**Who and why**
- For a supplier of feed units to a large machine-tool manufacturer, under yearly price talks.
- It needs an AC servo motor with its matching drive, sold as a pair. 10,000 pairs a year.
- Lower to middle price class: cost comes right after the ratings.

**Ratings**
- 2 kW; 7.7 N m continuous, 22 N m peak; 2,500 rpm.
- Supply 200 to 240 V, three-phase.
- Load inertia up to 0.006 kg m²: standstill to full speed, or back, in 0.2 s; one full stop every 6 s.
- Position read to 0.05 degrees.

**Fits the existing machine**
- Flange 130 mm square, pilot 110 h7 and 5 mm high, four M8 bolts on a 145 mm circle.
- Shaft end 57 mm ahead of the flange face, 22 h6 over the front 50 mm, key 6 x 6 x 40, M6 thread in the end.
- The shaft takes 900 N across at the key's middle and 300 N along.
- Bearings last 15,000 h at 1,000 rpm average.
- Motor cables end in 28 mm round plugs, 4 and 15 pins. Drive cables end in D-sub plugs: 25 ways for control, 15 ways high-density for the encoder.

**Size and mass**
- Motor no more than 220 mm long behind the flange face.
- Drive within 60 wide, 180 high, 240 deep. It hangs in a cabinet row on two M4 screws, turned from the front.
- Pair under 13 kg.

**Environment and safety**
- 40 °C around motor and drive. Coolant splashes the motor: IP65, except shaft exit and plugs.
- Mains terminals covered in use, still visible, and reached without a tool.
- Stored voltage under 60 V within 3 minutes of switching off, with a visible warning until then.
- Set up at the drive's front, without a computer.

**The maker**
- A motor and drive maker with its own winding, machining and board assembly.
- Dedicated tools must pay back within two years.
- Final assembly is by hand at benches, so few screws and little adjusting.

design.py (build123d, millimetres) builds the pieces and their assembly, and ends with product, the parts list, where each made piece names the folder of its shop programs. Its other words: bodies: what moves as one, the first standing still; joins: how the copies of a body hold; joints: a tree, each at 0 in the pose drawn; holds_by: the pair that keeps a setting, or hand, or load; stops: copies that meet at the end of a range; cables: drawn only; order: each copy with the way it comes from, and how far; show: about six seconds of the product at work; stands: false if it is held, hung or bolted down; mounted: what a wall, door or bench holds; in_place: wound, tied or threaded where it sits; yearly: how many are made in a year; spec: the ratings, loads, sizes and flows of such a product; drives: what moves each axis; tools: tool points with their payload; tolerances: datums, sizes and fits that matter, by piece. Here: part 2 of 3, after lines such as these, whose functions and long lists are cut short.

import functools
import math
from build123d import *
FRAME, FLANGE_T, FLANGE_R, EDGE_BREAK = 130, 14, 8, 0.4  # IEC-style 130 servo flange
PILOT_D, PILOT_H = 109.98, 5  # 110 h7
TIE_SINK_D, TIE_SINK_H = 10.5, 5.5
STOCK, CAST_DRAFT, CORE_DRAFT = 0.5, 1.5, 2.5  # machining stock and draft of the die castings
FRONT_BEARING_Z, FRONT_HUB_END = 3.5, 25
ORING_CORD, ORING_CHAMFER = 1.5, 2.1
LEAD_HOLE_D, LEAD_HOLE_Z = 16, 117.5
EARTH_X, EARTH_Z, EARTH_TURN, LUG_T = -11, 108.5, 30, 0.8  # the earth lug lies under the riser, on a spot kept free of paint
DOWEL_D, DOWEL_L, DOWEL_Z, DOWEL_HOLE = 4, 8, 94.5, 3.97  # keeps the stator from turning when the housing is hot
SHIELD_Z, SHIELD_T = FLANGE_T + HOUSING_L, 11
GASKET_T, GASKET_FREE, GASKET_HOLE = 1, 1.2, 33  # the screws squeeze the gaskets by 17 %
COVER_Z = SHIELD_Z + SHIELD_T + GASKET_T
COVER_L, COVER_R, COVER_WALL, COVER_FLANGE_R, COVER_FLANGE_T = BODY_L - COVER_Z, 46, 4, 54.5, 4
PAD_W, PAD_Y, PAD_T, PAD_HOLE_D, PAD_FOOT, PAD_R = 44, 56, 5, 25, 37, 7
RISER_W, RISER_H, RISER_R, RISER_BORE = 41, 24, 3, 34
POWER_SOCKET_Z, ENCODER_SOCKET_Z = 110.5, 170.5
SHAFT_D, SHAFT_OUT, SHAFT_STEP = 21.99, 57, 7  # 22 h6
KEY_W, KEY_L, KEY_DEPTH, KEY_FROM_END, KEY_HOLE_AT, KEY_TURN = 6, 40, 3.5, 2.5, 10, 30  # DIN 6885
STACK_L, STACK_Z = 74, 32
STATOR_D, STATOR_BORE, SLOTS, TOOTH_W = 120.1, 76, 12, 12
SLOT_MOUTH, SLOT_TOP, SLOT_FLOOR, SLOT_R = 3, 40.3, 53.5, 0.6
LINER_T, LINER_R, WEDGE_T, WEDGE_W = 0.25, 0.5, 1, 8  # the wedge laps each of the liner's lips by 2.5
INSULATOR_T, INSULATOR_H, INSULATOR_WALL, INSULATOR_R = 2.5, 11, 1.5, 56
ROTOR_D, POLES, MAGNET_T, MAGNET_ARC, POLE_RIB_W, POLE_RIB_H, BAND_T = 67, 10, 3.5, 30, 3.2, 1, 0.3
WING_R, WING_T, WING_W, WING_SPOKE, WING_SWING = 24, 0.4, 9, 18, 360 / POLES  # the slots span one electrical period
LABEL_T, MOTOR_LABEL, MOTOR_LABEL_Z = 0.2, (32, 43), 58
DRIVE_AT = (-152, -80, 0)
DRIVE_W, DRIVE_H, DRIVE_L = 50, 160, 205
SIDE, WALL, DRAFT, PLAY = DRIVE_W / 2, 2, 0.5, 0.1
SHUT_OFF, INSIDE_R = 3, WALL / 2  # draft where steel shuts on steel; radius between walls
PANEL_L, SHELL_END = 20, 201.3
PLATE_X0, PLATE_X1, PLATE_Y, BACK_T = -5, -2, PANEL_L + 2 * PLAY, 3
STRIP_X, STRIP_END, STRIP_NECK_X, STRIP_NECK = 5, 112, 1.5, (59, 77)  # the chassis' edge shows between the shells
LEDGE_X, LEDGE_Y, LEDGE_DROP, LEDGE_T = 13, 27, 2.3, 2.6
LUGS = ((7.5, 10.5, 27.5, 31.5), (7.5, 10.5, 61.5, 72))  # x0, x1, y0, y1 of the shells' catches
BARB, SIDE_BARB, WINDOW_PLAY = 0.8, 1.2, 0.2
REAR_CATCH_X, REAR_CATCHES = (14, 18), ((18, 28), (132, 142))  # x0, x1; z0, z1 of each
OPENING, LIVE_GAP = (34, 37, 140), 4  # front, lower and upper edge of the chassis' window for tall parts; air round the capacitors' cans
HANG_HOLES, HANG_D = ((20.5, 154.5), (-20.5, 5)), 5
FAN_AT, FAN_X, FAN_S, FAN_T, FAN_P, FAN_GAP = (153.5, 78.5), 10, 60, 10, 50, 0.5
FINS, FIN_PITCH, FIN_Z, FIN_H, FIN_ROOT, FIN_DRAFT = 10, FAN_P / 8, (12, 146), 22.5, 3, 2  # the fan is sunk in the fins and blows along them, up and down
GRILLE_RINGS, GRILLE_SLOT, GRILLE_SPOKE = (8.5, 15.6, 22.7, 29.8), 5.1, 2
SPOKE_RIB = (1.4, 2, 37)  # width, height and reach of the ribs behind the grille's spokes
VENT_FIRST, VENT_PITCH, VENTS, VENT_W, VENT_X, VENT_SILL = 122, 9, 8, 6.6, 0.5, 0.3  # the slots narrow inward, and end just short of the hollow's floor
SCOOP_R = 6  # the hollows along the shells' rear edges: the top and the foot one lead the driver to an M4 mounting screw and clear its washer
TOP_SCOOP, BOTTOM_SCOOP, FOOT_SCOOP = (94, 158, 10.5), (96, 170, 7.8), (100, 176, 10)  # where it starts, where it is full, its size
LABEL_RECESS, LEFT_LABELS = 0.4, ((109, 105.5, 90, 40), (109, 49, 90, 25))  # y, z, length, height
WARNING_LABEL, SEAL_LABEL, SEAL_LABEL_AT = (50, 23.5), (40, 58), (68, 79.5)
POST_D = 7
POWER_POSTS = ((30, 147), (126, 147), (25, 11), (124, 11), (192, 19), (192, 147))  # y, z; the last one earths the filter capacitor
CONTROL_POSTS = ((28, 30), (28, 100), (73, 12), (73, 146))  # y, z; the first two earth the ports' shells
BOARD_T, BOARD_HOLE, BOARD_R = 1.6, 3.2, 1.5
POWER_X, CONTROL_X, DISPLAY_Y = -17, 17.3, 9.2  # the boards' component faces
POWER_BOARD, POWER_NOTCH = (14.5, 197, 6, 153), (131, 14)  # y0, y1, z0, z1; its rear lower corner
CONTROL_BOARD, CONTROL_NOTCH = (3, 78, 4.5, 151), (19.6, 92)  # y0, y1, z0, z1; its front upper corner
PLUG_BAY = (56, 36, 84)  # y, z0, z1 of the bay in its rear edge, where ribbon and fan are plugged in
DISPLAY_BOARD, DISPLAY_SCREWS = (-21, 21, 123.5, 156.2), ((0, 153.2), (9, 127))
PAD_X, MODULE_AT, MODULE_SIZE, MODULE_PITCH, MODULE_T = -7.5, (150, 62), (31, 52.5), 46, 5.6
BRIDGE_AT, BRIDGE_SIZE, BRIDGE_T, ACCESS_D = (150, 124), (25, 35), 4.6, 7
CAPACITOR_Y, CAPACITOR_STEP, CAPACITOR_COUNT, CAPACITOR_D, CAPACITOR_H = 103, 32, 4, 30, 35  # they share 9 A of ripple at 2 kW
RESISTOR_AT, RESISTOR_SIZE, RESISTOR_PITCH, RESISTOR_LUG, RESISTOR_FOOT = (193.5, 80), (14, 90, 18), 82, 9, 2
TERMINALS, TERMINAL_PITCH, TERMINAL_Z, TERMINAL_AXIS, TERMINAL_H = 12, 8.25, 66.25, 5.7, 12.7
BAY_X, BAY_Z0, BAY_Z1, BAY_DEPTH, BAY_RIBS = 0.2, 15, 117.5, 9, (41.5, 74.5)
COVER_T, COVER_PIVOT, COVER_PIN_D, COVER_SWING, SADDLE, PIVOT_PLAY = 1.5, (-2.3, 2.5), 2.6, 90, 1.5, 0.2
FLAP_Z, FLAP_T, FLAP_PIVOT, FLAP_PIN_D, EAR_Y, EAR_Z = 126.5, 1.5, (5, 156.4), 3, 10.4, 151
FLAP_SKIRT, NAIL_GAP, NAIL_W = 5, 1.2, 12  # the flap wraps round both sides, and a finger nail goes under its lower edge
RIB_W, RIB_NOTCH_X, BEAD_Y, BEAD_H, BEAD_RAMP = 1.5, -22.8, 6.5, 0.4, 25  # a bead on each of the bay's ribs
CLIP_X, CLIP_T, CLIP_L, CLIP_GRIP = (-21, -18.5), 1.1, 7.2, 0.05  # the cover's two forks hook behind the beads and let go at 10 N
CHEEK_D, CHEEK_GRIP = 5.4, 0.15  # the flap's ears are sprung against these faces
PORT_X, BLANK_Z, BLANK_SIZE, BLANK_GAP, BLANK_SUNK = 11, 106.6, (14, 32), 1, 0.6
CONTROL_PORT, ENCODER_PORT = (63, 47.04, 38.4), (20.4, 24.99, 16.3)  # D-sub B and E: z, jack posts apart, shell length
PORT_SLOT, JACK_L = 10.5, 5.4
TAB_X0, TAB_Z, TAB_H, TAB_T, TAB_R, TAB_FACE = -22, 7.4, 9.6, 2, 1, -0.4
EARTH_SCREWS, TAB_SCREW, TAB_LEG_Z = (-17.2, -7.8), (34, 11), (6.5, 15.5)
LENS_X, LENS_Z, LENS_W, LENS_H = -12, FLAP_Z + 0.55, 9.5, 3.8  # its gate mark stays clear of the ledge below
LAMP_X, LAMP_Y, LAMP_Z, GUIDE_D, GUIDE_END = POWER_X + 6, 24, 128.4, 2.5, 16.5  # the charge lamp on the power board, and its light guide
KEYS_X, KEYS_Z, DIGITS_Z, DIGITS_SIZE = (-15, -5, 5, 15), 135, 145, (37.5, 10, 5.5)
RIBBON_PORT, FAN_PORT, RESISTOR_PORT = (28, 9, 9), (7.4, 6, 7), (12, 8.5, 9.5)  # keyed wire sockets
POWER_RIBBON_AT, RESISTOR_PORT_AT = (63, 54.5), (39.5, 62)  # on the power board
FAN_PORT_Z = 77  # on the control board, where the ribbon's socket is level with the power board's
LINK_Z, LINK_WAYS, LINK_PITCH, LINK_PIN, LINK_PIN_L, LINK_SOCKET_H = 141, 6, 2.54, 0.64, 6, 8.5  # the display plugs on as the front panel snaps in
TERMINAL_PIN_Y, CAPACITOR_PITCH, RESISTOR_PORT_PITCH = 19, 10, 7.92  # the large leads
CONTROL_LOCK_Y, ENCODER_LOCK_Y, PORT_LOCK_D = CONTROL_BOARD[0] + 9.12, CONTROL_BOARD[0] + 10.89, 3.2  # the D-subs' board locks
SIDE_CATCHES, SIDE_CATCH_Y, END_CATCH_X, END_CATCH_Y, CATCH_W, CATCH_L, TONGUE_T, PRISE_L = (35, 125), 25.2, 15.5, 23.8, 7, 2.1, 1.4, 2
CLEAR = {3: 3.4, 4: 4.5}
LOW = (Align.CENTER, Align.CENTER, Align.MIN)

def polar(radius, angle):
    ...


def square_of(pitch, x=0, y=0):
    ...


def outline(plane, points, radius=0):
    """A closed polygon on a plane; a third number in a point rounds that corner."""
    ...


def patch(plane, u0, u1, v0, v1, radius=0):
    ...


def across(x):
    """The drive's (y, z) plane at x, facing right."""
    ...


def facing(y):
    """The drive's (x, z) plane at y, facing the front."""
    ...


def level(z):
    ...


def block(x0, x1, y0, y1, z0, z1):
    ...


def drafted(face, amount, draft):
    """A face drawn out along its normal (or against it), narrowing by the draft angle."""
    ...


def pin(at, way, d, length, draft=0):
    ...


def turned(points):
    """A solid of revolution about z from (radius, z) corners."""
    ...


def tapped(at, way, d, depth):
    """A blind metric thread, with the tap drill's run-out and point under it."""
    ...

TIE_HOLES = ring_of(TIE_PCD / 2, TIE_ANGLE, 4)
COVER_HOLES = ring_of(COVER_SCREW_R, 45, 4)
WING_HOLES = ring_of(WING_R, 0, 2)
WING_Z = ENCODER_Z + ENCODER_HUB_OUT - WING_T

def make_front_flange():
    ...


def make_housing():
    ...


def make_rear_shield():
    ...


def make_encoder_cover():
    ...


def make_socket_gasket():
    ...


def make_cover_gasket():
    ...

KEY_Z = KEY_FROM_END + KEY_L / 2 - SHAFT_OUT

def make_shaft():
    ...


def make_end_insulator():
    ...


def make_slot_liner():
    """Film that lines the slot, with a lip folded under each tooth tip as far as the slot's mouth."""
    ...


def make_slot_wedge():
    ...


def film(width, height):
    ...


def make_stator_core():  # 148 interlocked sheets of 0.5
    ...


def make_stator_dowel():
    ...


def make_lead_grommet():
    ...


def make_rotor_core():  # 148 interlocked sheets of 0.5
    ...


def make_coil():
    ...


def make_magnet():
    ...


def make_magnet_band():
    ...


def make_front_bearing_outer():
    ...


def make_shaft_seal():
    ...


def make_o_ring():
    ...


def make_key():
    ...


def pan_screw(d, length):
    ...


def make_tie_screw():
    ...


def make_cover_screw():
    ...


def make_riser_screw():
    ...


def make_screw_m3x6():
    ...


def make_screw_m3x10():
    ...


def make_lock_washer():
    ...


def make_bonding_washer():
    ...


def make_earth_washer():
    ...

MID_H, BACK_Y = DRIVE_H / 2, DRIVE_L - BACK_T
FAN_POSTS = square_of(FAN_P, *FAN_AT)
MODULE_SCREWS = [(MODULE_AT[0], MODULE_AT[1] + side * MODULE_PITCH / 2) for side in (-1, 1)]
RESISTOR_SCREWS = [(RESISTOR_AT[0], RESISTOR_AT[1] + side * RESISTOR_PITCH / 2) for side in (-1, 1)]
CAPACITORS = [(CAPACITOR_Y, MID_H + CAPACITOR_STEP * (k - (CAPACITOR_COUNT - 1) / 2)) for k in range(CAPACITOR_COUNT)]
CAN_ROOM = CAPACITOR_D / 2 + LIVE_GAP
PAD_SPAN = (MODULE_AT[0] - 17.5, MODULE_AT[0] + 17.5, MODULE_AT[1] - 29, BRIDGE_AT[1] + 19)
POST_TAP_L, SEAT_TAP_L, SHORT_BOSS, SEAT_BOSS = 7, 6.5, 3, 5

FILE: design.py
EQUATOR = level(MID_H)


def strip_edge(side, play=0):
    """(x, y) along one side of the chassis' bare edge, from front to rear."""
    wide, neck, rear = side * (STRIP_X + play), side * (STRIP_NECK_X + play), (PLATE_X1 if side > 0 else PLATE_X0) + side * play
    points = [(wide, PLATE_Y - play), (wide, STRIP_NECK[0] - 1), (neck, STRIP_NECK[0] + play), (neck, STRIP_NECK[1] - play), (wide, STRIP_NECK[1] + 1)]
    return points + ([(wide, STRIP_END + play), (rear, STRIP_END + 4 + play)] if side > 0 else []) + [(rear, DRIVE_L - 1)]


def rail(left_end):
    """The chassis' top edge: a bare strip, the ledges that the shells lie on, and their catches."""
    top, under = DRIVE_H - LEDGE_DROP, DRIVE_H - LEDGE_DROP - LEDGE_T
    with BuildPart(mode=Mode.PRIVATE) as part:
        extrude(outline(level(top), strip_edge(1) + strip_edge(-1)[::-1]), LEDGE_DROP)
        for x0, x1, y1 in ((PLATE_X1, LEDGE_X, STRIP_END + 4), (PLATE_X0, -LEDGE_X, left_end)):
            add(Solid.extrude(outline(facing(LEDGE_Y), [(x0, top), (x1, top), (x1, under), (x0, under - 0.6)]), (0, y1 - LEDGE_Y, 0)))
        for side in (-1, 1):
            for x0, x1, y0, y1 in LUGS:
                add(Solid.extrude(outline(facing(y0), [(side * x0, top), (side * x0, top + BARB), (side * (x0 + 1), top + BARB), (side * x1, top)]), (0, y1 - y0, 0)))
    return part.part


def back_openings():
    """The back plate's two hanging holes, and the windows for the shells' rear catches."""
    x0, x1 = REAR_CATCH_X
    holes = [pin((x, DRIVE_L, z), (0, -1, 0), HANG_D, BACK_T + 1) for x, z in HANG_HOLES]
    return holes + [block(side * (x0 - 1), side * (x1 + WINDOW_PLAY), BACK_Y - 1, DRIVE_L, z0 - WINDOW_PLAY, z1 + WINDOW_PLAY) for side in (-1, 1) for z0, z1 in REAR_CATCHES]


@functools.cache
def chassis_casting():
    y0, z0, z1 = OPENING
    with BuildPart() as casting:
        extrude(patch(across(PLATE_X0), PLATE_Y, DRIVE_L - 1, LEDGE_DROP, DRIVE_H - LEDGE_DROP), PLATE_X1 - PLATE_X0)
        with BuildSketch(across(PLATE_X0)):
            add(patch(Plane.XY, y0, CAPACITOR_Y, z0, z1, 4))
            with Locations((CAPACITOR_Y, MID_H)):
                SlotCenterToCenter(CAPACITOR_STEP * (CAPACITOR_COUNT - 1), 2 * CAN_ROOM, 90)
        extrude(amount=PLATE_X1 - PLATE_X0, mode=Mode.SUBTRACT)
        add(rail(DRIVE_L - 1))
        add(rail(FOOT_SCOOP[1] - 6).mirror(EQUATOR))
        extrude(outline(Plane.XY, [(-SIDE, DRIVE_L), (-SIDE, BACK_Y + 0.1), (PLATE_X0, BACK_Y - 0.6), (PLATE_X1, BACK_Y - 0.6), (SIDE, BACK_Y + 0.2), (SIDE, DRIVE_L)]), DRIVE_H)
        add(back_openings(), mode=Mode.SUBTRACT)
        seat = drafted(patch(across(PLATE_X0), *PAD_SPAN, 2), PAD_X - STOCK - PLATE_X0, 5)  # for the power module and the bridge
        posts = [pin((PLATE_X0, y, z), (-1, 0, 0), POST_D + 0.5, PLATE_X0 - POWER_X, CORE_DRAFT) for y, z in POWER_POSTS]
        posts += [pin((PLATE_X1, y, z), (1, 0, 0), POST_D + 1, CONTROL_X - PLATE_X1, CORE_DRAFT) for y, z in CONTROL_POSTS]
        posts += [pin((PLATE_X1, y, z), (1, 0, 0), POST_D, FAN_X - PLATE_X1, 3) for y, z in FAN_POSTS]
        posts += [pin((PLATE_X0, y, z), (-1, 0, 0), POST_D, SHORT_BOSS, 5) for y, z in (*RESISTOR_SCREWS, TAB_SCREW)]
        posts += [pin((PLATE_X1, y, z), (1, 0, 0), POST_D - 1.5, SEAT_BOSS, 5) for y, z in (*MODULE_SCREWS, BRIDGE_AT)]
        well = drafted(patch(across(FAN_X - FAN_GAP), PLATE_Y, DRIVE_L, FAN_AT[1] - FAN_S / 2 - FAN_GAP, FAN_AT[1] + FAN_S / 2 + FAN_GAP), FIN_H, -FIN_DRAFT)
        fins = [drafted(patch(across(PLATE_X1), y - FIN_ROOT / 2, y + FIN_ROOT / 2, *FIN_Z), FIN_H, FIN_DRAFT) - well for y in (FAN_AT[0] + (k - (FINS - 1) / 2) * FIN_PITCH for k in range(FINS))]
        add([seat, *posts, *fins])
    return casting.part


def make_heat_sink_chassis():
    with BuildPart() as chassis:
        add(chassis_casting())
        seat = block(PAD_X, PAD_X - 1, *PAD_SPAN)
        threads = [tapped((POWER_X, y, z), (1, 0, 0), 3, POST_TAP_L) for y, z in POWER_POSTS]
        threads += [tapped((CONTROL_X, y, z), (-1, 0, 0), 3, POST_TAP_L) for y, z in CONTROL_POSTS]
        threads += [tapped((PAD_X, y, z), (1, 0, 0), 3, SEAT_TAP_L) for y, z in (*MODULE_SCREWS, BRIDGE_AT)]
        threads += [tapped((FAN_X, y, z), (-1, 0, 0), 3, POST_TAP_L) for y, z in FAN_POSTS]
        threads += [pin((PLATE_X1, y, z), (-1, 0, 0), 3, PLATE_X1 - PLATE_X0 + SHORT_BOSS) for y, z in RESISTOR_SCREWS]  # M3
        threads += [pin((PLATE_X1, *TAB_SCREW), (-1, 0, 0), 4, PLATE_X1 - PLATE_X0 + SHORT_BOSS)]  # M4
        add([seat, *threads], mode=Mode.SUBTRACT)
    return chassis.part


SHELL_Y = PANEL_L + PLAY
SHELL_ROOT = 6  # a shell's faces are drafted from this far beyond the drive's middle


RIGHT_SCOOPS, LEFT_SCOOPS = ((TOP_SCOOP, DRIVE_H, -1), (BOTTOM_SCOOP, 0, 1)), ((FOOT_SCOOP, 0, 1),)  # sizes, the edge's z, the way inward


def scoop_size(sizes, y):
    start, full, size = sizes
    faded = SCOOP_R * (1 - math.sqrt(0.5))  # at this size it only touches the edge
    return faded + (size - faded) * min((y - start) / (full - start), 1)


def scoop(sizes, side, z, way, inset):
    """A hollow along a shell's rear edge: a rounded notch that fades out toward the front."""
    (start, full, size), reach = sizes, 20
    x, ledge = side * (SIDE - size - inset), z + way * (size + inset)
    out, beyond = x + side * reach, ledge - way * reach
    section = outline(facing(full), [(x, ledge, SCOOP_R + inset), (x, beyond), (out, beyond), (out, ledge + way * reach * math.tan(math.radians(1)))])
    fade = size - scoop_size(sizes, start - reach)
    return [Solid.extrude(section, (0, DRIVE_L + reach - full, 0)), Solid.extrude(section, (side * fade, start - reach - full, -way * fade))]


@functools.cache
def shell_body(side, inset):
    """A shell's outside (inset 0), or what lies that far inside it."""
    front, rear = (SHELL_Y, SHELL_END) if not inset else (SHELL_Y - 5, SHELL_END + 5)
    outer = -1 if side > 0 else 0
    with BuildPart(mode=Mode.PRIVATE) as body:
        add(drafted(patch(across(-side * SHELL_ROOT), front, rear, inset, DRIVE_H - inset), side * (SHELL_ROOT + SIDE - inset), DRAFT))
        if inset < WALL:
            fillet(body.faces().sort_by(Axis.X)[outer].edges().filter_by(Axis.Y), 1.2 - inset / 2)
        for sizes, z, way in RIGHT_SCOOPS if side > 0 else LEFT_SCOOPS:
            add(scoop(sizes, side, z, way, inset), mode=Mode.SUBTRACT)
        if inset == WALL:
            fillet(body.faces().sort_by(Axis.X)[outer].edges().filter_by(Axis.Z, reverse=True), INSIDE_R)
    return body.part


def catch_windows(side):
    """x0, x1, y0, y1 of the windows in a shell's top and bottom."""
    windows = [(side * (x0 - WINDOW_PLAY / 2), side * (x1 + 1), y0 - WINDOW_PLAY, y1 + WINDOW_PLAY) for x0, x1, y0, y1 in LUGS]
    if side > 0:
        windows.append((END_CATCH_X - CATCH_W / 2 - WINDOW_PLAY, END_CATCH_X + CATCH_W / 2 + WINDOW_PLAY, END_CATCH_Y - PLAY, END_CATCH_Y + CATCH_L + WINDOW_PLAY))
    return windows


def beyond_edge(side, reach):
    """All that lies past a shell's free edge, which follows the chassis' bare strip."""
    edge = [(side * (STRIP_X + PLAY), -reach), *strip_edge(side, PLAY)[1:]]
    return Solid.extrude(outline(level(-reach), [(-side * reach, -reach), *edge, (edge[-1][0], DRIVE_L + reach), (-side * reach, DRIVE_L + reach)]), (0, 0, DRIVE_H + 2 * reach))


def shell_blank(side):
    (x0, x1), tongue = REAR_CATCH_X, SHELL_END - 0.3
    with BuildPart(mode=Mode.PRIVATE) as shell:
        add(shell_body(side, 0))
        add(shell_body(side, WALL), mode=Mode.SUBTRACT)
        add(beyond_edge(side, SIDE), mode=Mode.SUBTRACT)
        for wx0, wx1, wy0, wy1 in catch_windows(side):
            add([block(wx0, wx1, wy0, wy1, z - WALL - 1, z + WALL + 1) for z in (0, DRIVE_H)], mode=Mode.SUBTRACT)
        for z0, z1 in REAR_CATCHES:  # catches in the chassis' back plate
            add(drafted(patch(across(side * (SIDE - 1)), tongue - TONGUE_T - 0.2, tongue, z0 - 2, z1 + 2), -side * (SIDE - x0), DRAFT))
            extrude(outline(level(z0), [(side * x1, tongue - 0.5), (side * x1, BACK_Y + BARB - 0.1), (side * (x1 - 1), BACK_Y + BARB - 0.1), (side * x0, tongue - 0.5)]), z1 - z0)
    return shell.part


def vent_slots():
    """The slots run from the chassis out through the hollow edge, top and bottom."""
    slots = []
    for y in (VENT_FIRST + k * VENT_PITCH for k in range(VENTS)):
        for sizes, z, way in RIGHT_SCOOPS:
            deep = max(scoop_size(sizes, y - VENT_W / 2) - VENT_SILL, WALL + 1.6)
            slots.append(drafted(patch(across(SIDE + 1), y - VENT_W / 2, y + VENT_W / 2, *sorted((z - 3 * way, z + way * deep))), VENT_X - SIDE - 1, SHUT_OFF))
    return slots


def make_right_shell():
    with BuildPart() as shell:
        add(shell_blank(1))
        add(vent_slots(), mode=Mode.SUBTRACT)
        with BuildSketch(across(SIDE - WALL)):
            with Locations(FAN_AT):
                for r in GRILLE_RINGS[::-1]:
                    Circle(r + GRILLE_SLOT / 2)
                    Circle(r - GRILLE_SLOT / 2, mode=Mode.SUBTRACT)
                Rectangle(2 * FAN_S, GRILLE_SPOKE, mode=Mode.SUBTRACT)
                Rectangle(GRILLE_SPOKE, 2 * FAN_S, mode=Mode.SUBTRACT)
        extrude(amount=WALL, mode=Mode.SUBTRACT)
        (y, z), (wide, high, reach) = FAN_AT, SPOKE_RIB
        add([drafted(patch(across(SIDE - WALL), y - a, y + a, z - b, z + b), -high, 1) for a, b in ((wide / 2, reach), (reach, wide / 2))])
    return shell.part


def make_left_shell():
    with BuildPart() as shell:
        add(shell_blank(-1))
        for y, z, long, high in LEFT_LABELS:
            extrude(patch(across(-SIDE), y - long / 2, y + long / 2, z - high / 2, z + high / 2, 1.5), LABEL_RECESS, mode=Mode.SUBTRACT)
        for z in SIDE_CATCHES:
            add(block(-SIDE, WALL - SIDE, SIDE_CATCH_Y - PLAY, SIDE_CATCH_Y + CATCH_L + WINDOW_PLAY, z - CATCH_W / 2 - WINDOW_PLAY, z + CATCH_W / 2 + WINDOW_PLAY), mode=Mode.SUBTRACT)
    return shell.part


FLAP_SEAT, SKIRT_SEAT = FLAP_T + 0.05, FLAP_SKIRT + PIVOT_PLAY
EAR_X = SIDE - FLAP_T - PIVOT_PLAY - PLAY
TONGUE_X, TONGUE_Z = SIDE - WALL - 0.2, DRIVE_H - LEDGE_DROP - 0.1
STRIP_OPENING = (POWER_X - 0.3, POWER_X + TERMINAL_H + 0.1)
KNUCKLE_D, KNUCKLE_L, GRIP_Z = 3.6, 12, (47, 58.5)
DISH = (-19.5, 19.5, KEYS_Z - 3.7, KEYS_Z + 3.7)
BEAD_CREST = RIB_W / 2 + BEAD_H
FORK_GAP = BEAD_CREST + 0.05


def behind_bead(half_width):
    """Where the bead's rear ramp has narrowed to a half width."""
    return BEAD_Y + (BEAD_CREST - half_width) / math.tan(math.radians(BEAD_RAMP))


def panel_body(inset):
    return drafted(patch(facing(PANEL_L), inset - SIDE, SIDE - inset, inset, DRIVE_H - inset), PANEL_L - inset, DRAFT)


def panel_room():
    room = (panel_body(WALL) - bay(WALL)).solid()
    front, behind_bay = room.faces().filter_by(Plane.XZ).sort_by(Axis.Y)[:2]
    return room.fillet(INSIDE_R, [*front.edges(), behind_bay.edges().sort_by(Axis.X)[0]])


def bay(inset):
    """The terminal bay's pocket, or what lies that far outside it."""
    pocket = drafted(patch(facing(0), -SIDE - 5, BAY_X + inset, BAY_Z0 - inset, BAY_Z1 + inset), -BAY_DEPTH - inset, DRAFT)
    return pocket if inset else pocket.fillet(INSIDE_R, pocket.faces().sort_by(Axis.Y)[-1].edges())


def pivot_slots():
    """Seats for the terminal cover's pins, open to the inside of the panel."""
    (x, y), half, slots = COVER_PIVOT, (COVER_PIN_D + PIVOT_PLAY) / 2, []
    for z, way in ((BAY_Z0, 1), (BAY_Z1, -1)):
        seat = pin((x, y, z - way * (WALL + 0.1)), (0, 0, way), 2 * half, 2 * WALL)
        way_out = drafted(patch(facing(y), x - half, x + half, *sorted((z + way * SADDLE, z - way * (WALL + 0.1)))), y + WALL - PANEL_L, -DRAFT)
        open_bay = drafted(patch(facing(0), -SIDE, SIDE, BAY_Z0, BAY_Z1), -PANEL_L, SHUT_OFF)
        slots += [seat - open_bay, way_out - open_bay]
    return slots


def make_front_panel():
    (pivot_y, pivot_z), hinge_y, inner = FLAP_PIVOT, COVER_PIVOT[1], PANEL_L - WALL
    with BuildPart() as panel:
        add(panel_body(0))
        fillet(panel.faces().sort_by(Axis.Y)[0].edges(), 0.8)
        add(panel_room(), mode=Mode.SUBTRACT)
        # seat of the display flap, with its ears' notches and pivots
        add(block(1 - SIDE, SIDE - 1, 1, FLAP_SEAT + WALL, FLAP_Z - WALL, DRIVE_H - 1))
        add(block(-SIDE, SIDE, 0, FLAP_SEAT, FLAP_Z, DRIVE_H), mode=Mode.SUBTRACT)
        nose, cheek = pivot_y - FLAP_SEAT - 0.1, PIVOT_PLAY + CHEEK_GRIP
        add(block(-SIDE, SIDE, 0, pivot_y, pivot_z, DRIVE_H) - pin((-SIDE, pivot_y, pivot_z), (1, 0, 0), 2 * nose, DRIVE_W), mode=Mode.SUBTRACT)
        for side in (-1, 1):
            for z, depth in ((EAR_Z - 1.7, EAR_Y + WALL), (FLAP_Z - WALL, SKIRT_SEAT + WALL)):
                add(drafted(patch(facing(FLAP_SEAT + WALL), *sorted((side * (EAR_X - 1.7), side * (SIDE - 1))), z, DRIVE_H - 1.2), FLAP_SEAT + WALL - depth, DRAFT))
            add(block(side * EAR_X, side * SIDE, 0, EAR_Y, EAR_Z, DRIVE_H), mode=Mode.SUBTRACT)
            add(Plane((side * EAR_X, pivot_y, pivot_z), z_dir=(side, 0, 0)) * turned([(0, 0), (CHEEK_D / 2, 0), (CHEEK_D / 2, cheek), (FLAP_PIN_D / 2, cheek), (FLAP_PIN_D / 2, 1.1), (FLAP_PIN_D / 2 - 0.4, 1.5), (0, 1.5)]))
        # display window, keys, lamp and the display board's bosses
        extrude(patch(facing(FLAP_SEAT + WALL), DISH[0] - 1.5, DISH[1] + 1.5, DISH[2] - 1.2, DISH[3] + 1.2), -1.3)
        extrude(patch(facing(FLAP_SEAT), *DISH, 2), -1.3, mode=Mode.SUBTRACT)
        add([pin((x, 0, KEYS_Z), (0, 1, 0), 4.2, 6) for x in KEYS_X], mode=Mode.SUBTRACT)
        extrude(patch(facing(FLAP_SEAT), 0.5 - DIGITS_SIZE[0] / 2, DIGITS_SIZE[0] / 2 - 0.5, DIGITS_Z - 4.3, DIGITS_Z + 4.3, 0.5), -WALL, mode=Mode.SUBTRACT)
        add(pin((LAMP_X, 0, LAMP_Z), (0, 1, 0), GUIDE_D, 6), mode=Mode.SUBTRACT)
        for x, z in DISPLAY_SCREWS:
            add(pin((x, FLAP_SEAT + WALL, z), (0, 1, 0), 4.8, DISPLAY_Y - FLAP_SEAT - WALL, 1))
            add(pin((x, DISPLAY_Y, z), (0, -1, 0), 1.8, 6, DRAFT), mode=Mode.SUBTRACT)
        # terminal bay, open to the left for the wires
        add(bay(WALL) & panel_body(1))
        add(bay(0), mode=Mode.SUBTRACT)
        add(block(*STRIP_OPENING, BAY_DEPTH - INSIDE_R, inner, BAY_Z0 + 0.5, BAY_Z1 - 0.5), mode=Mode.SUBTRACT)
        add([drafted(patch(facing(BAY_DEPTH), 0.2 - SIDE, STRIP_OPENING[0], z - RIB_W / 2, z + RIB_W / 2), BAY_DEPTH - COVER_T, 1) for z in BAY_RIBS])
        add([drafted(patch(facing(BEAD_Y), RIB_NOTCH_X, POWER_X, z - 2, z + 2), CLIP_L, -1) for z in BAY_RIBS], mode=Mode.SUBTRACT)  # the forks swing through here
        bead = [(BEAD_Y - 1.2, BEAD_CREST - 0.5), (BEAD_Y - 0.3, BEAD_CREST), (BEAD_Y, BEAD_CREST), (behind_bead(RIB_W / 2 - 0.1), RIB_W / 2 - 0.1)]
        for z in BAY_RIBS:
            section = [(y, z + w) for y, w in bead] + [(y, z - w) for y, w in bead[::-1]]
            add(Solid.extrude(outline(across(STRIP_OPENING[0]), section), (RIB_NOTCH_X - 0.2 - STRIP_OPENING[0], 0, 0)))
        for z, way in ((BAY_Z0, 1), (BAY_Z1, -1)):  # a saddle behind each of the cover's knuckles keeps its pin forward in its seat
            add(drafted(patch(facing(BAY_DEPTH), STRIP_OPENING[1], BAY_X + 1, *sorted((z, z + way * SADDLE))), BAY_DEPTH - hinge_y - (KNUCKLE_D + PIVOT_PLAY) / 2, DRAFT))
        add(pivot_slots(), mode=Mode.SUBTRACT)
        # ports: the CN1 knock-out, two D-subs and the earth tab
        with BuildSketch(facing(WALL + INSIDE_R)):
            with Locations((PORT_X, BLANK_Z)):
                Rectangle(*BLANK_SIZE)
                Rectangle(BLANK_SIZE[0] - 2 * BLANK_GAP, BLANK_SIZE[1] - 2 * BLANK_GAP, mode=Mode.SUBTRACT)
                Rectangle(1.2, BLANK_SIZE[1], mode=Mode.SUBTRACT)
                with Locations((0, -BLANK_SIZE[1] / 4), (0, BLANK_SIZE[1] / 4)):
                    Rectangle(BLANK_SIZE[0], 1.2, mode=Mode.SUBTRACT)
            for z, posts, shell in (CONTROL_PORT, ENCODER_PORT):
                with Locations((PORT_X, z)):
                    RectangleRounded(PORT_SLOT, shell + 2, 2)
                    SlotCenterToCenter(posts, 6, 90)
            with Locations(((TAB_X0 + PLATE_X1 + TAB_T) / 2, TAB_Z)):
                Rectangle(PLATE_X1 + TAB_T - TAB_X0 + 0.4, TAB_H + 0.4)
        extrude(amount=WALL + INSIDE_R, mode=Mode.SUBTRACT)
        with BuildSketch(facing(BLANK_SUNK)):
            with Locations((PORT_X, BLANK_Z)):
                Rectangle(*BLANK_SIZE)
        extrude(amount=BLANK_SUNK, mode=Mode.SUBTRACT)
        # tongues that snap into the shells
        for z in SIDE_CATCHES:
            start, end = (BAY_DEPTH + 1 if z < BAY_Z1 else WALL), SIDE_CATCH_Y + CATCH_L + 0.5
            add(drafted(patch(facing(start), 1 - SIDE, TONGUE_T - TONGUE_X + 0.1, z - CATCH_W / 2 - 2, z + CATCH_W / 2 + 2), start - end, DRAFT))
            add(block(-SIDE, -TONGUE_X, PANEL_L, end, z - CATCH_W, z + CATCH_W), mode=Mode.SUBTRACT)
            add(block(-SIDE, -TONGUE_X, PANEL_L - PRISE_L, PANEL_L, z - CATCH_W / 2, z + CATCH_W / 2), mode=Mode.SUBTRACT)  # prising notch
            extrude(outline(level(z - CATCH_W / 2), [(-TONGUE_X, SIDE_CATCH_Y), (-TONGUE_X - SIDE_BARB, SIDE_CATCH_Y), (-TONGUE_X - SIDE_BARB, SIDE_CATCH_Y + 0.5), (-TONGUE_X, SIDE_CATCH_Y + CATCH_L)]), CATCH_W)
        end, x0, x1 = END_CATCH_Y + CATCH_L + 0.5, END_CATCH_X - CATCH_W / 2, END_CATCH_X + CATCH_W / 2
        tongue = drafted(patch(facing(WALL + 1), x0 - 1, x1 + 1, TONGUE_Z - TONGUE_T + 0.1, DRIVE_H - 1.5), WALL + 1 - end, DRAFT) - block(0, SIDE, PANEL_L, end, TONGUE_Z, DRIVE_H)
        barb = Solid.extrude(outline(across(x0), [(END_CATCH_Y, TONGUE_Z), (END_CATCH_Y, TONGUE_Z + BARB), (END_CATCH_Y + 0.5, TONGUE_Z + BARB), (END_CATCH_Y + CATCH_L, TONGUE_Z)]), (CATCH_W, 0, 0))
        add([tongue, barb, tongue.mirror(EQUATOR), barb.mirror(EQUATOR)])
        add(block(x0 - 1, x1 + 1, WALL, WALL + 1, WALL - 0.5, DRIVE_H - TONGUE_Z + TONGUE_T - 0.1))
        notch = block(x0, x1, PANEL_L - PRISE_L, PANEL_L, TONGUE_Z, DRIVE_H)
        add([notch, notch.mirror(EQUATOR)], mode=Mode.SUBTRACT)  # prising notches
        add([block(side * EAR_X, side * SIDE, 0, SKIRT_SEAT, FLAP_Z, EAR_Z) for side in (-1, 1)], mode=Mode.SUBTRACT)  # rebates for the flap's skirts
    return panel.part


def lens_outline(y, play):
    with BuildSketch(facing(y), mode=Mode.PRIVATE) as sketch:
        with Locations((LENS_X, LENS_Z)):
            Ellipse(LENS_W / 2 + play, LENS_H + play)
            Rectangle(2 * LENS_W, 2 * LENS_H, align=(Align.CENTER, Align.MAX), mode=Mode.SUBTRACT)
    return sketch.sketch


def make_display_flap():
    (pivot_y, pivot_z), half, ear = FLAP_PIVOT, SIDE - PLAY, DRIVE_H - FLAP_PIVOT[1] - 0.1
    edge = FLAP_Z + NAIL_GAP
    with BuildPart() as flap:
        extrude(patch(facing(FLAP_T), -half, half, edge, pivot_z + ear), FLAP_T)
        fillet(flap.faces().sort_by(Axis.Y)[0].edges(), 0.6)
        add(Solid.extrude(outline(across(-NAIL_W / 2), [(FLAP_T / 2, edge), (FLAP_T, edge), (FLAP_T, edge + 2)]), (NAIL_W, 0, 0)), mode=Mode.SUBTRACT)  # bevel for the nail
        with BuildSketch(across(half - FLAP_T), across(-half)):
            with Locations((pivot_y, pivot_z)):
                Circle(ear)
            add(outline(Plane.XY, [(FLAP_T - 0.5, edge), (FLAP_SKIRT, edge, 2), (FLAP_SKIRT, pivot_z + ear), (FLAP_T - 0.5, pivot_z + ear)]))
            with Locations((pivot_y, pivot_z)):
                Circle((FLAP_PIN_D + PIVOT_PLAY) / 2, mode=Mode.SUBTRACT)
        extrude(amount=FLAP_T)
        inside = half - FLAP_T
        extrude(outline(level(edge), [(-inside, FLAP_T), (inside, FLAP_T), (inside + 0.1, FLAP_SKIRT), (-inside - 0.1, FLAP_SKIRT)]), pivot_z - ear - edge, mode=Mode.SUBTRACT)  # draft of the skirts
        extrude(lens_outline(FLAP_T, 0.3), FLAP_T, mode=Mode.SUBTRACT)
    return flap.part


def make_lamp_lens():
    with BuildPart() as lens:
        extrude(lens_outline(FLAP_SEAT, 0), FLAP_SEAT + 0.6)
        fillet(lens.faces().sort_by(Axis.Y)[0].edges().filter_by(GeomType.LINE, reverse=True), 1.5)
        add(pin((LAMP_X, FLAP_SEAT, LAMP_Z), (0, 1, 0), GUIDE_D - 0.1, WALL))
        add(pin((LAMP_X, FLAP_SEAT + WALL, LAMP_Z), (0, 1, 0), GUIDE_D - 0.1, GUIDE_END - FLAP_SEAT - WALL, 1))  # light guide
    return lens.part


def fork_jaw():
    """(y, distance from the rib's middle) along the inner side of a fork's arm: shank, hook and lead-in."""
    hook = RIB_W / 2 - CLIP_GRIP
    return [(COVER_T, FORK_GAP), (behind_bead(FORK_GAP), FORK_GAP), (behind_bead(hook), hook), (behind_bead(hook) + 0.2, hook), (COVER_T + CLIP_L, FORK_GAP)]


def make_terminal_cover():
    (hinge_x, hinge_y), z0, z1 = COVER_PIVOT, BAY_Z0 + PIVOT_PLAY, BAY_Z1 - PIVOT_PLAY
    with BuildPart() as cover:
        extrude(patch(facing(COVER_T), 0.2 - SIDE, hinge_x, z0, z1), COVER_T)
        fillet(cover.faces().sort_by(Axis.Y)[0].edges(), 0.4)
        add(drafted(patch(facing(COVER_T), 0.2 - SIDE, 1.7 - SIDE, *GRIP_Z), -2.5, 1))  # finger grip
        arm = [*fork_jaw(), (COVER_T + CLIP_L, FORK_GAP + CLIP_T - 0.08), (COVER_T, FORK_GAP + CLIP_T)]
        for z in BAY_RIBS:
            fork = drafted(patch(facing(COVER_T), *CLIP_X, z - 3, z + 3), -CLIP_L, 1)
            for side in (-1, 1):
                add(Solid.extrude(outline(across(-SIDE), [(y, z + side * w) for y, w in arm]), (SIDE, 0, 0)) & fork)
        for z, way in ((z0, 1), (z1, -1)):
            add(pin((hinge_x, hinge_y, z), (0, 0, way), KNUCKLE_D, KNUCKLE_L))
            add(block(hinge_x - KNUCKLE_D / 2, hinge_x, COVER_T - 0.5, hinge_y, z, z + way * KNUCKLE_L))
            add(Plane((hinge_x, hinge_y, z), z_dir=(0, 0, -way)) * turned([(0, 0), (COVER_PIN_D / 2, 0), (COVER_PIN_D / 2, 1.3), (COVER_PIN_D / 2 - 0.3, 1.6), (0, 1.6)]))
    return cover.part


NUT_S, NUT_T, NUT_HOLE = 7, 3.5, 5  # DIN 928 M4
TAB_LEG_END, TAB_JOG = TAB_SCREW[0] + 6, (13.5, 18.5)


def tab_leg():
    """(y, z) corners of the earth tab's leg behind its bend, from the lower edge round to the upper."""
    z0, z1 = TAB_Z - TAB_H / 2, TAB_Z + TAB_H / 2
    return [(TAB_JOG[0], z0, 1), (TAB_JOG[1], TAB_LEG_Z[0], 1), (TAB_LEG_END, TAB_LEG_Z[0], 2), (TAB_LEG_END, TAB_LEG_Z[1], 2), (TAB_JOG[1], TAB_LEG_Z[1], 1), (TAB_JOG[0], z1, 1)]

def make_earth_tab():
    z0, z1, out, bend = TAB_Z - TAB_H / 2, TAB_Z + TAB_H / 2, PLATE_X1 + TAB_T, TAB_FACE + TAB_T + TAB_R + 1
    with BuildPart() as tab:
        extrude(outline(level(z0), [(TAB_X0, TAB_FACE), (out, TAB_FACE, TAB_R + TAB_T), (out, bend), (PLATE_X1, bend), (PLATE_X1, TAB_FACE + TAB_T, TAB_R), (TAB_X0, TAB_FACE + TAB_T)]), TAB_H)
        fillet(tab.edges().filter_by(Axis.Y).group_by(Axis.X)[0], 1)
        extrude(outline(across(PLATE_X1), [(bend, z0), *tab_leg(), (bend, z1)]), TAB_T)
        add([pin((x, TAB_FACE, TAB_Z), (0, 1, 0), NUT_HOLE, TAB_T) for x in EARTH_SCREWS], mode=Mode.SUBTRACT)
        add(pin((PLATE_X1, *TAB_SCREW), (1, 0, 0), CLEAR[4], TAB_T), mode=Mode.SUBTRACT)
    return tab.part


def power_board_corners():
    (y0, y1, z0, z1), (ny, nz) = POWER_BOARD, POWER_NOTCH
    return [(y0, z0), (ny, z0), (ny, nz), (y1, nz), (y1, z1), (y0, z1)]


def control_board_corners():
    (y0, y1, z0, z1), (ny, nz), (by, bz0, bz1) = CONTROL_BOARD, CONTROL_NOTCH, PLUG_BAY
    return [(z0, y0), (nz, y0), (nz, ny), (z1, ny), (z1, y1), (bz1, y1), (bz1, by), (bz0, by), (bz0, y1), (z0, y1)]


def display_board_corners():
    x0, x1, z0, z1 = DISPLAY_BOARD
    return [(x0, z0), (x1, z0), (x1, z1), (x0, z1)]


POWER_HOLES = [(*p, BOARD_HOLE) for p in POWER_POSTS] + [(*p, ACCESS_D) for p in (*MODULE_SCREWS, BRIDGE_AT)]
CONTROL_HOLES = [(z, y, BOARD_HOLE) for y, z in CONTROL_POSTS]
DISPLAY_HOLES, GUIDE_HOLE = [(*p, 2.4) for p in DISPLAY_SCREWS], (LAMP_X, LAMP_Z, 3.4)
TERMINAL_ROWS = [TERMINAL_Z + TERMINAL_PITCH * ((TERMINALS - 1) / 2 - k) for k in range(TERMINALS)]
TERMINAL_LEADS = [(TERMINAL_PIN_Y, z, 1.8) for z in TERMINAL_ROWS]
CAPACITOR_LEADS = [(y + side * CAPACITOR_PITCH / 2, z, 2) for y, z in CAPACITORS for side in (-1, 1)]
RESISTOR_LEADS = [(RESISTOR_PORT_AT[0], RESISTOR_PORT_AT[1] + side * RESISTOR_PORT_PITCH / 2, 1.7) for side in (-1, 1)]
PORT_LOCKS = [(z + side * posts / 2, y, PORT_LOCK_D) for (z, posts, _), y in ((CONTROL_PORT, CONTROL_LOCK_Y), (ENCODER_PORT, ENCODER_LOCK_Y)) for side in (-1, 1)]


def bare_board(corners, holes):
    with BuildPart() as board:
        extrude(outline(Plane.XY, corners, BOARD_R), BOARD_T)
        add([pin((x, y, 0), (0, 0, 1), d, BOARD_T) for x, y, d in holes], mode=Mode.SUBTRACT)
    return board.part


def make_power_board():
    return bare_board(power_board_corners(), POWER_HOLES + TERMINAL_LEADS + CAPACITOR_LEADS + RESISTOR_LEADS)


def make_control_board():
    return bare_board(control_board_corners(), CONTROL_HOLES + PORT_LOCKS)


def make_display_board():
    return bare_board(display_board_corners(), [*DISPLAY_HOLES, GUIDE_HOLE])


def make_drive_label():
    return film(LEFT_LABELS[0][2] - 1, LEFT_LABELS[0][3] - 1)


def make_warning_label():
    return film(*WARNING_LABEL)


def make_inspection_seal():
    wide, high = SEAL_LABEL
    with BuildPart() as seal:
        extrude(outline(Plane.XY, [(wide / 2, 0), (0, high / 2), (-wide / 2, 0), (0, -high / 2)], 0.8), LABEL_T)
    return seal.part


# ---------------------------------------------------------------- drive: bought pieces
# Parts on a board stand on z = 0, with x and y as on their board.
TERMINAL_FACE, TERMINAL_BACK, TERMINAL_SCREW_L = 8.5, 23, 5.1
MODULE_PINS_Y, BRIDGE_PINS_Y = 17.8, -15  # from each body's middle to its rows of leads


def make_terminal_strip():
    ends = (TERMINAL_ROWS[-1] - TERMINAL_PITCH / 2, TERMINAL_ROWS[0] + TERMINAL_PITCH / 2)
    with BuildPart() as strip:
        add(block(TERMINAL_FACE, TERMINAL_BACK, ends[0] - 0.6, ends[1] + 0.6, 0, TERMINAL_H - 4))
        add(block(TERMINAL_FACE, TERMINAL_PIN_Y, ends[0] - 0.6, ends[1] + 0.6, 0, TERMINAL_H))
        add(block(3, TERMINAL_FACE, ends[0] - 0.6, ends[1] + 0.6, TERMINAL_H - 1.2, TERMINAL_H))
        add([block(3, TERMINAL_FACE, z - 0.6, z + 0.6, 0, TERMINAL_H) for z in (ends[0] + k * TERMINAL_PITCH for k in range(TERMINALS + 1))])
        add([pin((TERMINAL_FACE, z, TERMINAL_AXIS), (1, 0, 0), 3, TERMINAL_SCREW_L + 2) for z in TERMINAL_ROWS], mode=Mode.SUBTRACT)  # M3
    return strip.part


def make_terminal_screw():
    with BuildPart() as screw:
        Box(6.4, 6.4, 0.9, align=LOW)  # captive clamping plate
        with Locations((0, 0, 0.9)):
            add(pan_screw(3, TERMINAL_SCREW_L + 0.9))
    return screw.part


def leaded(size, thick, rows, holes):
    """A flat power package that stands off the board on its leads, with its hot face on the chassis."""
    top = PAD_X - POWER_X
    with BuildPart() as package:
        add(block(-size[0] / 2, size[0] / 2, -size[1] / 2, size[1] / 2, top - thick, top))
        for x, places, wide in rows:
            way = math.copysign(1, x)
            lead = [(way * (size[0] / 2 - 1), top - thick + 1), (x - way * 0.3, top - thick + 1), (x - way * 0.3, 0), (x + way * 0.3, 0), (x + way * 0.3, top - thick + 1.6), (way * (size[0] / 2 - 1), top - thick + 1.6)]
            add([Solid.extrude(outline(facing(y - wide / 2), lead), (0, wide, 0)) for y in places])
        add([pin((0, y, 0), (0, 0, 1), CLEAR[3], top) for y in holes], mode=Mode.SUBTRACT)
    return package.part


MODULE_POWER_PINS = [7.6 * (k - 2) for k in range(5)]
MODULE_GATE_PINS = [2 * k - 25 for k in range(12)] + [y + step for y in (2, 11, 20) for step in (0, 2)]
BRIDGE_PINS = [7.5 * (k - 2) for k in range(5)]


def make_power_module():
    return leaded(MODULE_SIZE, MODULE_T, [(-MODULE_PINS_Y, MODULE_POWER_PINS, 2), (MODULE_PINS_Y, MODULE_GATE_PINS, 0.5)], (-MODULE_PITCH / 2, MODULE_PITCH / 2))


def make_bridge_rectifier():
    return leaded(BRIDGE_SIZE, BRIDGE_T, [(BRIDGE_PINS_Y, BRIDGE_PINS, 1)], (0,))


def make_bus_capacitor():
    r = CAPACITOR_D / 2
    with BuildPart() as capacitor:
        add(turned([(0, 0), (r, 0, 1), (r, 3), (r - 0.7, 4), (r, 5), (r, CAPACITOR_H, 1), (r - 3, CAPACITOR_H), (r - 3, CAPACITOR_H - 0.4), (0, CAPACITOR_H - 0.4)]))
    return capacitor.part


def make_braking_resistor():
    wide, long, high = RESISTOR_SIZE
    with BuildPart() as resistor:
        Box(wide, long, RESISTOR_FOOT, align=LOW)
        Box(wide, long - 2 * RESISTOR_LUG, high, align=LOW)
        with BuildSketch(level(high)):
            with GridLocations(3, 1, 4, 1):
                Rectangle(1, long)
        extrude(amount=-1.5, mode=Mode.SUBTRACT)
        with GridLocations(1, RESISTOR_PITCH, 1, 2):
            Cylinder(CLEAR[3] / 2, RESISTOR_FOOT, align=LOW, mode=Mode.SUBTRACT)
    return resistor.part


DSUB_AXIS, DSUB_FLANGE_T, CONTROL_DEPTH, ENCODER_DEPTH = CONTROL_X - PORT_X, 0.9, 12.4, 15.3
CONTROL_ROWS = ((1.42, 13, 2.77, 0), (-1.42, 12, 2.77, 0))  # IEC 60807-3: height, ways, pitch and shift of each row
ENCODER_ROWS = ((1.98, 5, 2.29, -0.26), (0, 5, 2.29, 0.88), (-1.98, 5, 2.29, -0.26))


def d_outline(y, length, inset):
    long, short, half = length / 2 - inset, length / 2 - inset - 1.3, 4 - inset
    return outline(facing(y), [(-long, DSUB_AXIS + half), (-short, DSUB_AXIS - half), (short, DSUB_AXIS - half), (long, DSUB_AXIS + half)], 2.4 - inset)


def d_sub_shell(port):
    _, posts, length = port
    with BuildPart() as shell:
        extrude(patch(facing(WALL + DSUB_FLANGE_T), -posts / 2 - 2.9, posts / 2 + 2.9, DSUB_AXIS - 6.2, DSUB_AXIS + 6.2, 1), DSUB_FLANGE_T)
        extrude(d_outline(WALL, length, 0), 6)
        extrude(d_outline(WALL + DSUB_FLANGE_T, length, 0.6), 7, mode=Mode.SUBTRACT)
        for side in (-1, 1):
            add(Plane((side * posts / 2, WALL, DSUB_AXIS), z_dir=(0, -1, 0)) * jack_post())
    return shell.part


def jack_post():
    with BuildPart(mode=Mode.PRIVATE) as post:
        with BuildSketch():
            RegularPolygon(2.4, 6, major_radius=False)
            Circle(1.25, mode=Mode.SUBTRACT)  # 4-40 UNC
        extrude(amount=JACK_L)
        add(turned([(2.3, JACK_L), (3, JACK_L - 0.5), (3, JACK_L)]), mode=Mode.SUBTRACT)
    return post.part


def d_sub_insert(port, rows, depth):
    _, posts, length = port
    back = WALL + DSUB_FLANGE_T
    with BuildPart() as insert:
        add(block(-posts / 2 - 2.9, posts / 2 + 2.9, back, back + depth, 0, 2 * DSUB_AXIS - 0.1))
        extrude(d_outline(back, length, 0.6), 6.8)
        add([pin((shift + pitch * (k - (count - 1) / 2), back - 6.8, DSUB_AXIS + up), (0, 1, 0), 1.1, 5) for up, count, pitch, shift in rows for k in range(count)], mode=Mode.SUBTRACT)
    return insert.part


def make_control_port_shell():
    return d_sub_shell(CONTROL_PORT)


def make_control_port_insert():
    return d_sub_insert(CONTROL_PORT, CONTROL_ROWS, CONTROL_DEPTH)


def make_encoder_port_shell():
    return d_sub_shell(ENCODER_PORT)


def make_encoder_port_insert():
    return d_sub_insert(ENCODER_PORT, ENCODER_ROWS, ENCODER_DEPTH)


def make_led_display():
    with BuildPart() as display:
        Box(*DIGITS_SIZE, align=LOW)
    return display.part


def make_key_switch():
    with BuildPart() as switch:
        Box(6, 6, 3.5, align=LOW)
        Cylinder(1.75, 7, align=LOW)
        with GridLocations(7.4, 4.5, 2, 2):
            Box(1.6, 0.7, 0.3, align=LOW)
    return switch.part


PORT_WALL, PORT_FLOOR, PLUG_PROUD, PLUG_GRIP = 0.8, 1.5, 2.5, 0.06


def wire_socket(size):
    long, wide, high = size
    with BuildPart() as socket:
        Box(long, wide, high, align=LOW)
        with BuildSketch(level(PORT_FLOOR)):
            Rectangle(long - 2 * PORT_WALL, wide - 2 * PORT_WALL)
            Rectangle(long / 6, wide, align=(Align.CENTER, Align.MIN))  # keyway
        extrude(amount=high, mode=Mode.SUBTRACT)
    return socket.part


def wire_plug(size):
    long, wide, high = size
    with BuildPart() as plug:
        with BuildSketch(level(PORT_FLOOR)):
            Rectangle(long - 2 * PORT_WALL + PLUG_GRIP, wide - 2 * PORT_WALL + PLUG_GRIP)
            Rectangle(long / 6 - 0.2, wide / 2, align=(Align.CENTER, Align.MIN))  # key
        extrude(amount=high + PLUG_PROUD - PORT_FLOOR)
    return plug.part


def make_ribbon_socket():
    return wire_socket(RIBBON_PORT)


def make_ribbon_plug():
    return wire_plug(RIBBON_PORT)


def make_link_socket():
    with BuildPart() as socket:
        Box(LINK_WAYS * LINK_PITCH, LINK_PITCH, LINK_SOCKET_H, align=LOW)
        with BuildSketch(level(LINK_SOCKET_H)):
            with GridLocations(LINK_PITCH, 1, LINK_WAYS, 1):
                Rectangle(LINK_PIN - PLUG_GRIP, 1)  # between the contact's two springs
        extrude(amount=-LINK_PIN_L, mode=Mode.SUBTRACT)
    return socket.part


def make_link_plug():
    with BuildPart() as header:
        Box(LINK_WAYS * LINK_PITCH, LINK_PITCH, LINK_PITCH, align=LOW)
        with GridLocations(LINK_PITCH, 1, LINK_WAYS, 1):
            Box(LINK_PIN, LINK_PIN, LINK_PIN_L, align=(Align.CENTER, Align.CENTER, Align.MAX))
    return header.part


def make_fan_socket():
    return wire_socket(FAN_PORT)


def make_fan_plug():
    return wire_plug(FAN_PORT)


def make_resistor_socket():
    return wire_socket(RESISTOR_PORT)


def make_resistor_plug():
    return wire_plug(RESISTOR_PORT)


FAN_BORE, FAN_HUB, FAN_ARM, FAN_BLADES = 57, 29, 2.4, 7


def make_fan_frame():
    with BuildPart() as frame:
        with BuildSketch():
            RectangleRounded(FAN_S, FAN_S, 4.2)
            Circle(FAN_BORE / 2, mode=Mode.SUBTRACT)
            with Locations(*square_of(FAN_P)):
                Circle(2.15, mode=Mode.SUBTRACT)
        extrude(amount=FAN_T)
        with BuildSketch():
            Circle(FAN_HUB / 2)
            with PolarLocations((FAN_BORE + FAN_HUB) / 4, 3, -90):
                Rectangle((FAN_BORE - FAN_HUB) / 2 + 2, 3.8)
        extrude(amount=FAN_ARM)
    return frame.part


def make_fan_rotor():
    low, high, tip = FAN_ARM + 0.4, FAN_T - 0.5, FAN_BORE / 2 - 0.8
    with BuildPart(mode=Mode.PRIVATE) as blade:
        for r, lean in ((FAN_HUB / 2 - 2.5, 48), (tip + 2, 28)):
            c, s = polar(1, lean)
            half = 0.47 * (high - low - 0.8) / s
            with BuildSketch(Plane((r, 0, (low + high) / 2), (0, c, s), (1, 0, 0))):
                with BuildLine():
                    ThreePointArc((-half, 0), (0, half * 0.14 + 0.9), (half, 0))
                    ThreePointArc((half, 0), (0, half * 0.14), (-half, 0))
                make_face()
        loft()
        add(pin((0, 0, low), (0, 0, 1), 2 * tip, high - low), mode=Mode.INTERSECT)
    with BuildPart() as rotor:
        add(turned([(0, low), (FAN_HUB / 2, low), (FAN_HUB / 2, high, 1.2), (0, high)]))
        with PolarLocations(0, FAN_BLADES):
            add(blade.part)
    return rotor.part


def make_fan_screw():
    return pan_screw(3, 16)


def make_screw_m3x8():
    return pan_screw(3, 8)


def make_screw_m4x8():
    return pan_screw(4, 8)


def make_earth_screw():
    return pan_screw(4, 10)


def make_earth_nut():
    with BuildPart() as nut:
        with BuildSketch():
            RectangleRounded(NUT_S, NUT_S, 0.8)
            Circle(4 / 2, mode=Mode.SUBTRACT)  # M4
        extrude(amount=NUT_T)
    return nut.part


def make_tapping_screw():
    return pan_screw(2.2, 6.5)


# ---------------------------------------------------------------- places
AXIS_Z = FRAME / 2
MOTOR = Location(Plane((0, 0, AXIS_Z), (-1, 0, 0), (0, 1, 0)))
DRIVE = Pos(*DRIVE_AT)
ROTOR = MOTOR * Rot(0, 0, KEY_TURN)
FLIP = Rot(180, 0, 0)
RISER_FOOT = MOTOR * Location(Plane((0, FRAME / 2, POWER_SOCKET_Z), (1, 0, 0), (0, 1, 0)))
RISER_TOP = RISER_FOOT * Pos(0, 0, GASKET_T + RISER_H)
COVER_PAD = MOTOR * Location(Plane((0, PAD_Y, ENCODER_SOCKET_Z), (1, 0, 0), (0, 1, 0)))
POWER_SOCKET, ENCODER_SOCKET = RISER_TOP * Pos(0, 0, GASKET_T), COVER_PAD * Pos(0, 0, GASKET_T)
EARTH_LUG = RISER_FOOT * Pos(EARTH_X, POWER_SOCKET_Z - EARTH_Z) * Rot(0, 0, EARTH_TURN)
POWER = DRIVE * Location(across(POWER_X))  # x is the drive's y, y its z
CONTROL = DRIVE * Location(Plane((CONTROL_X, 0, 0), (0, 0, 1), (-1, 0, 0)))  # x is the drive's z, y its y
DISPLAY = DRIVE * Location(facing(DISPLAY_Y))  # x is the drive's x, y its z
UNDER, SQUEEZED = Pos(0, 0, -BOARD_T), Pos(0, 0, (GASKET_T - GASKET_FREE) / 2)
LINK_X = CONTROL_X - LINK_PITCH / 2
FAN = DRIVE * Location(Plane((FAN_X, *FAN_AT), (0, 0, -1), (1, 0, 0)))
SLOT_TURNS = [360 / SLOTS * k for k in range(SLOTS)]


def on_drive(at, way):
    return DRIVE * Location(Plane(at, z_dir=way))


def in_bay(z, size):
    """A right-angle socket on the control board, with its mouth at the edge of the bay."""
    return CONTROL * Location(Plane((z, PLUG_BAY[0] - size[2], size[1] / 2), (-1, 0, 0), (0, 1, 0)))


def on_link(y):
    return DRIVE * Location(Plane((LINK_X, y, LINK_Z), (0, 0, 1), (0, 1, 0)))


def on_left(y, z):
    return DRIVE * Location(Plane((LABEL_RECESS - SIDE, y, z), (0, -1, 0), (-1, 0, 0)))


def spot(place, x=0, y=0, z=0):
    return [round(v, 2) for v in (place * Pos(x, y, z)).position]


def heading(place):
    return [round(v, 3) for v in place.x_axis.direction]


POWER_RIBBON, CONTROL_RIBBON, FAN_SOCKET = POWER * Pos(*POWER_RIBBON_AT) * Rot(0, 0, -90), in_bay(POWER_RIBBON_AT[1], RIBBON_PORT), in_bay(FAN_PORT_Z, FAN_PORT)
RESISTOR = DRIVE * Location(across(PLATE_X1)) * Pos(*RESISTOR_AT)

if __name__ == "__main__":
    end_insulator, slot_liner, slot_wedge, coil, magnet = make_end_insulator(), make_slot_liner(), make_slot_wedge(), make_coil(), make_magnet()
    o_ring, socket_gasket, lock_washer = make_o_ring(), make_socket_gasket(), make_lock_washer()
    tie_screw, cover_screw, riser_screw = make_tie_screw(), make_cover_screw(), make_riser_screw()
    earth_washer, earth_nut, bonding_washer = make_earth_washer(), make_earth_nut(), make_bonding_washer()
    screw_m3x6, screw_m3x8, screw_m3x10, fan_screw, tapping_screw = make_screw_m3x6(), make_screw_m3x8(), make_screw_m3x10(), make_fan_screw(), make_tapping_screw()
    screw_m4x8, terminal_screw, bus_capacitor, key_switch = make_screw_m4x8(), make_terminal_screw(), make_bus_capacitor(), make_key_switch()
    ribbon_socket, ribbon_plug, earth_screw = make_ribbon_socket(), make_ribbon_plug(), make_earth_screw()
    bonds = (EARTH_LUG * Pos(0, 0, LUG_T), on_drive((PLATE_X1 + TAB_T, *TAB_SCREW), (1, 0, 0)))
    wings = [MOTOR * Pos(x, y, WING_Z + WING_T) for x, y in WING_HOLES]
    assembly = Compound(children=[
        MOTOR * make_front_flange(),  # Front flange-1
        MOTOR * Pos(0, 0, FLANGE_T) * make_housing(),  # Housing-1
        MOTOR * Pos(0, 0, SHIELD_Z) * make_rear_shield(),  # Rear shield-1
        MOTOR * Pos(0, 0, COVER_Z - GASKET_T) * SQUEEZED * make_cover_gasket(),  # Cover gasket-1
        MOTOR * Pos(0, 0, COVER_Z) * make_encoder_cover(),  # Encoder cover-1
        *[MOTOR * Pos(0, 0, z) * o_ring for z in (FLANGE_T + ORING_CORD / 2, SHIELD_Z - ORING_CORD / 2)],  # O-ring
        *[MOTOR * Pos(x, y, TIE_SINK_H) * FLIP * tie_screw for x, y in TIE_HOLES],  # Tie screw
        *[MOTOR * Pos(x, y, COVER_Z + COVER_FLANGE_T) * cover_screw for x, y in COVER_HOLES],  # Cover screw
        MOTOR * Pos(0, 0, STACK_Z) * make_stator_core(),  # Stator core-1
        MOTOR * Location(Plane((0, FRAME / 2, DOWEL_Z), z_dir=(0, -1, 0))) * make_stator_dowel(),  # Stator dowel-1
        MOTOR * Location(Plane((0, FRAME / 2, LEAD_HOLE_Z), z_dir=(0, 1, 0))) * make_lead_grommet(),  # Lead grommet-1
        *[MOTOR * place * end_insulator for place in (Pos(0, 0, STACK_Z) * FLIP, Pos(0, 0, STACK_Z + STACK_L))],  # End insulator
        *[MOTOR * Rot(0, 0, a) * Pos(0, 0, STACK_Z - INSULATOR_T) * slot_liner for a in SLOT_TURNS],  # Slot liner
        *[MOTOR * Rot(0, 0, a) * Location(Plane((SLOT_TOP + LINER_T, 0, STACK_Z + STACK_L / 2), (0, 1, 0), (1, 0, 0))) * slot_wedge for a in SLOT_TURNS],  # Slot wedge
        *[MOTOR * Rot(0, 0, a + 180 / SLOTS) * Pos(0, 0, STACK_Z + STACK_L / 2) * coil for a in SLOT_TURNS],  # Coil
        ROTOR * make_shaft(),  # Shaft-1
        ROTOR * Location(Plane((0, SHAFT_D / 2 - KEY_DEPTH, KEY_Z), (0, 0, 1), (0, 1, 0))) * make_key(),  # Key-1
        ROTOR * Pos(0, 0, STACK_Z) * make_rotor_core(),  # Rotor core-1
        *[ROTOR * Rot(0, 0, 360 / POLES * k) * Pos(0, 0, STACK_Z) * magnet for k in range(POLES)],  # Magnet
        ROTOR * Pos(0, 0, STACK_Z) * make_magnet_band(),  # Magnet band-1
        MOTOR * Pos(0, 0, -PILOT_H) * make_shaft_seal(),  # Shaft seal-1
        MOTOR * Pos(0, 0, FRONT_BEARING_Z) * make_front_bearing_outer(),  # Front bearing outer-1
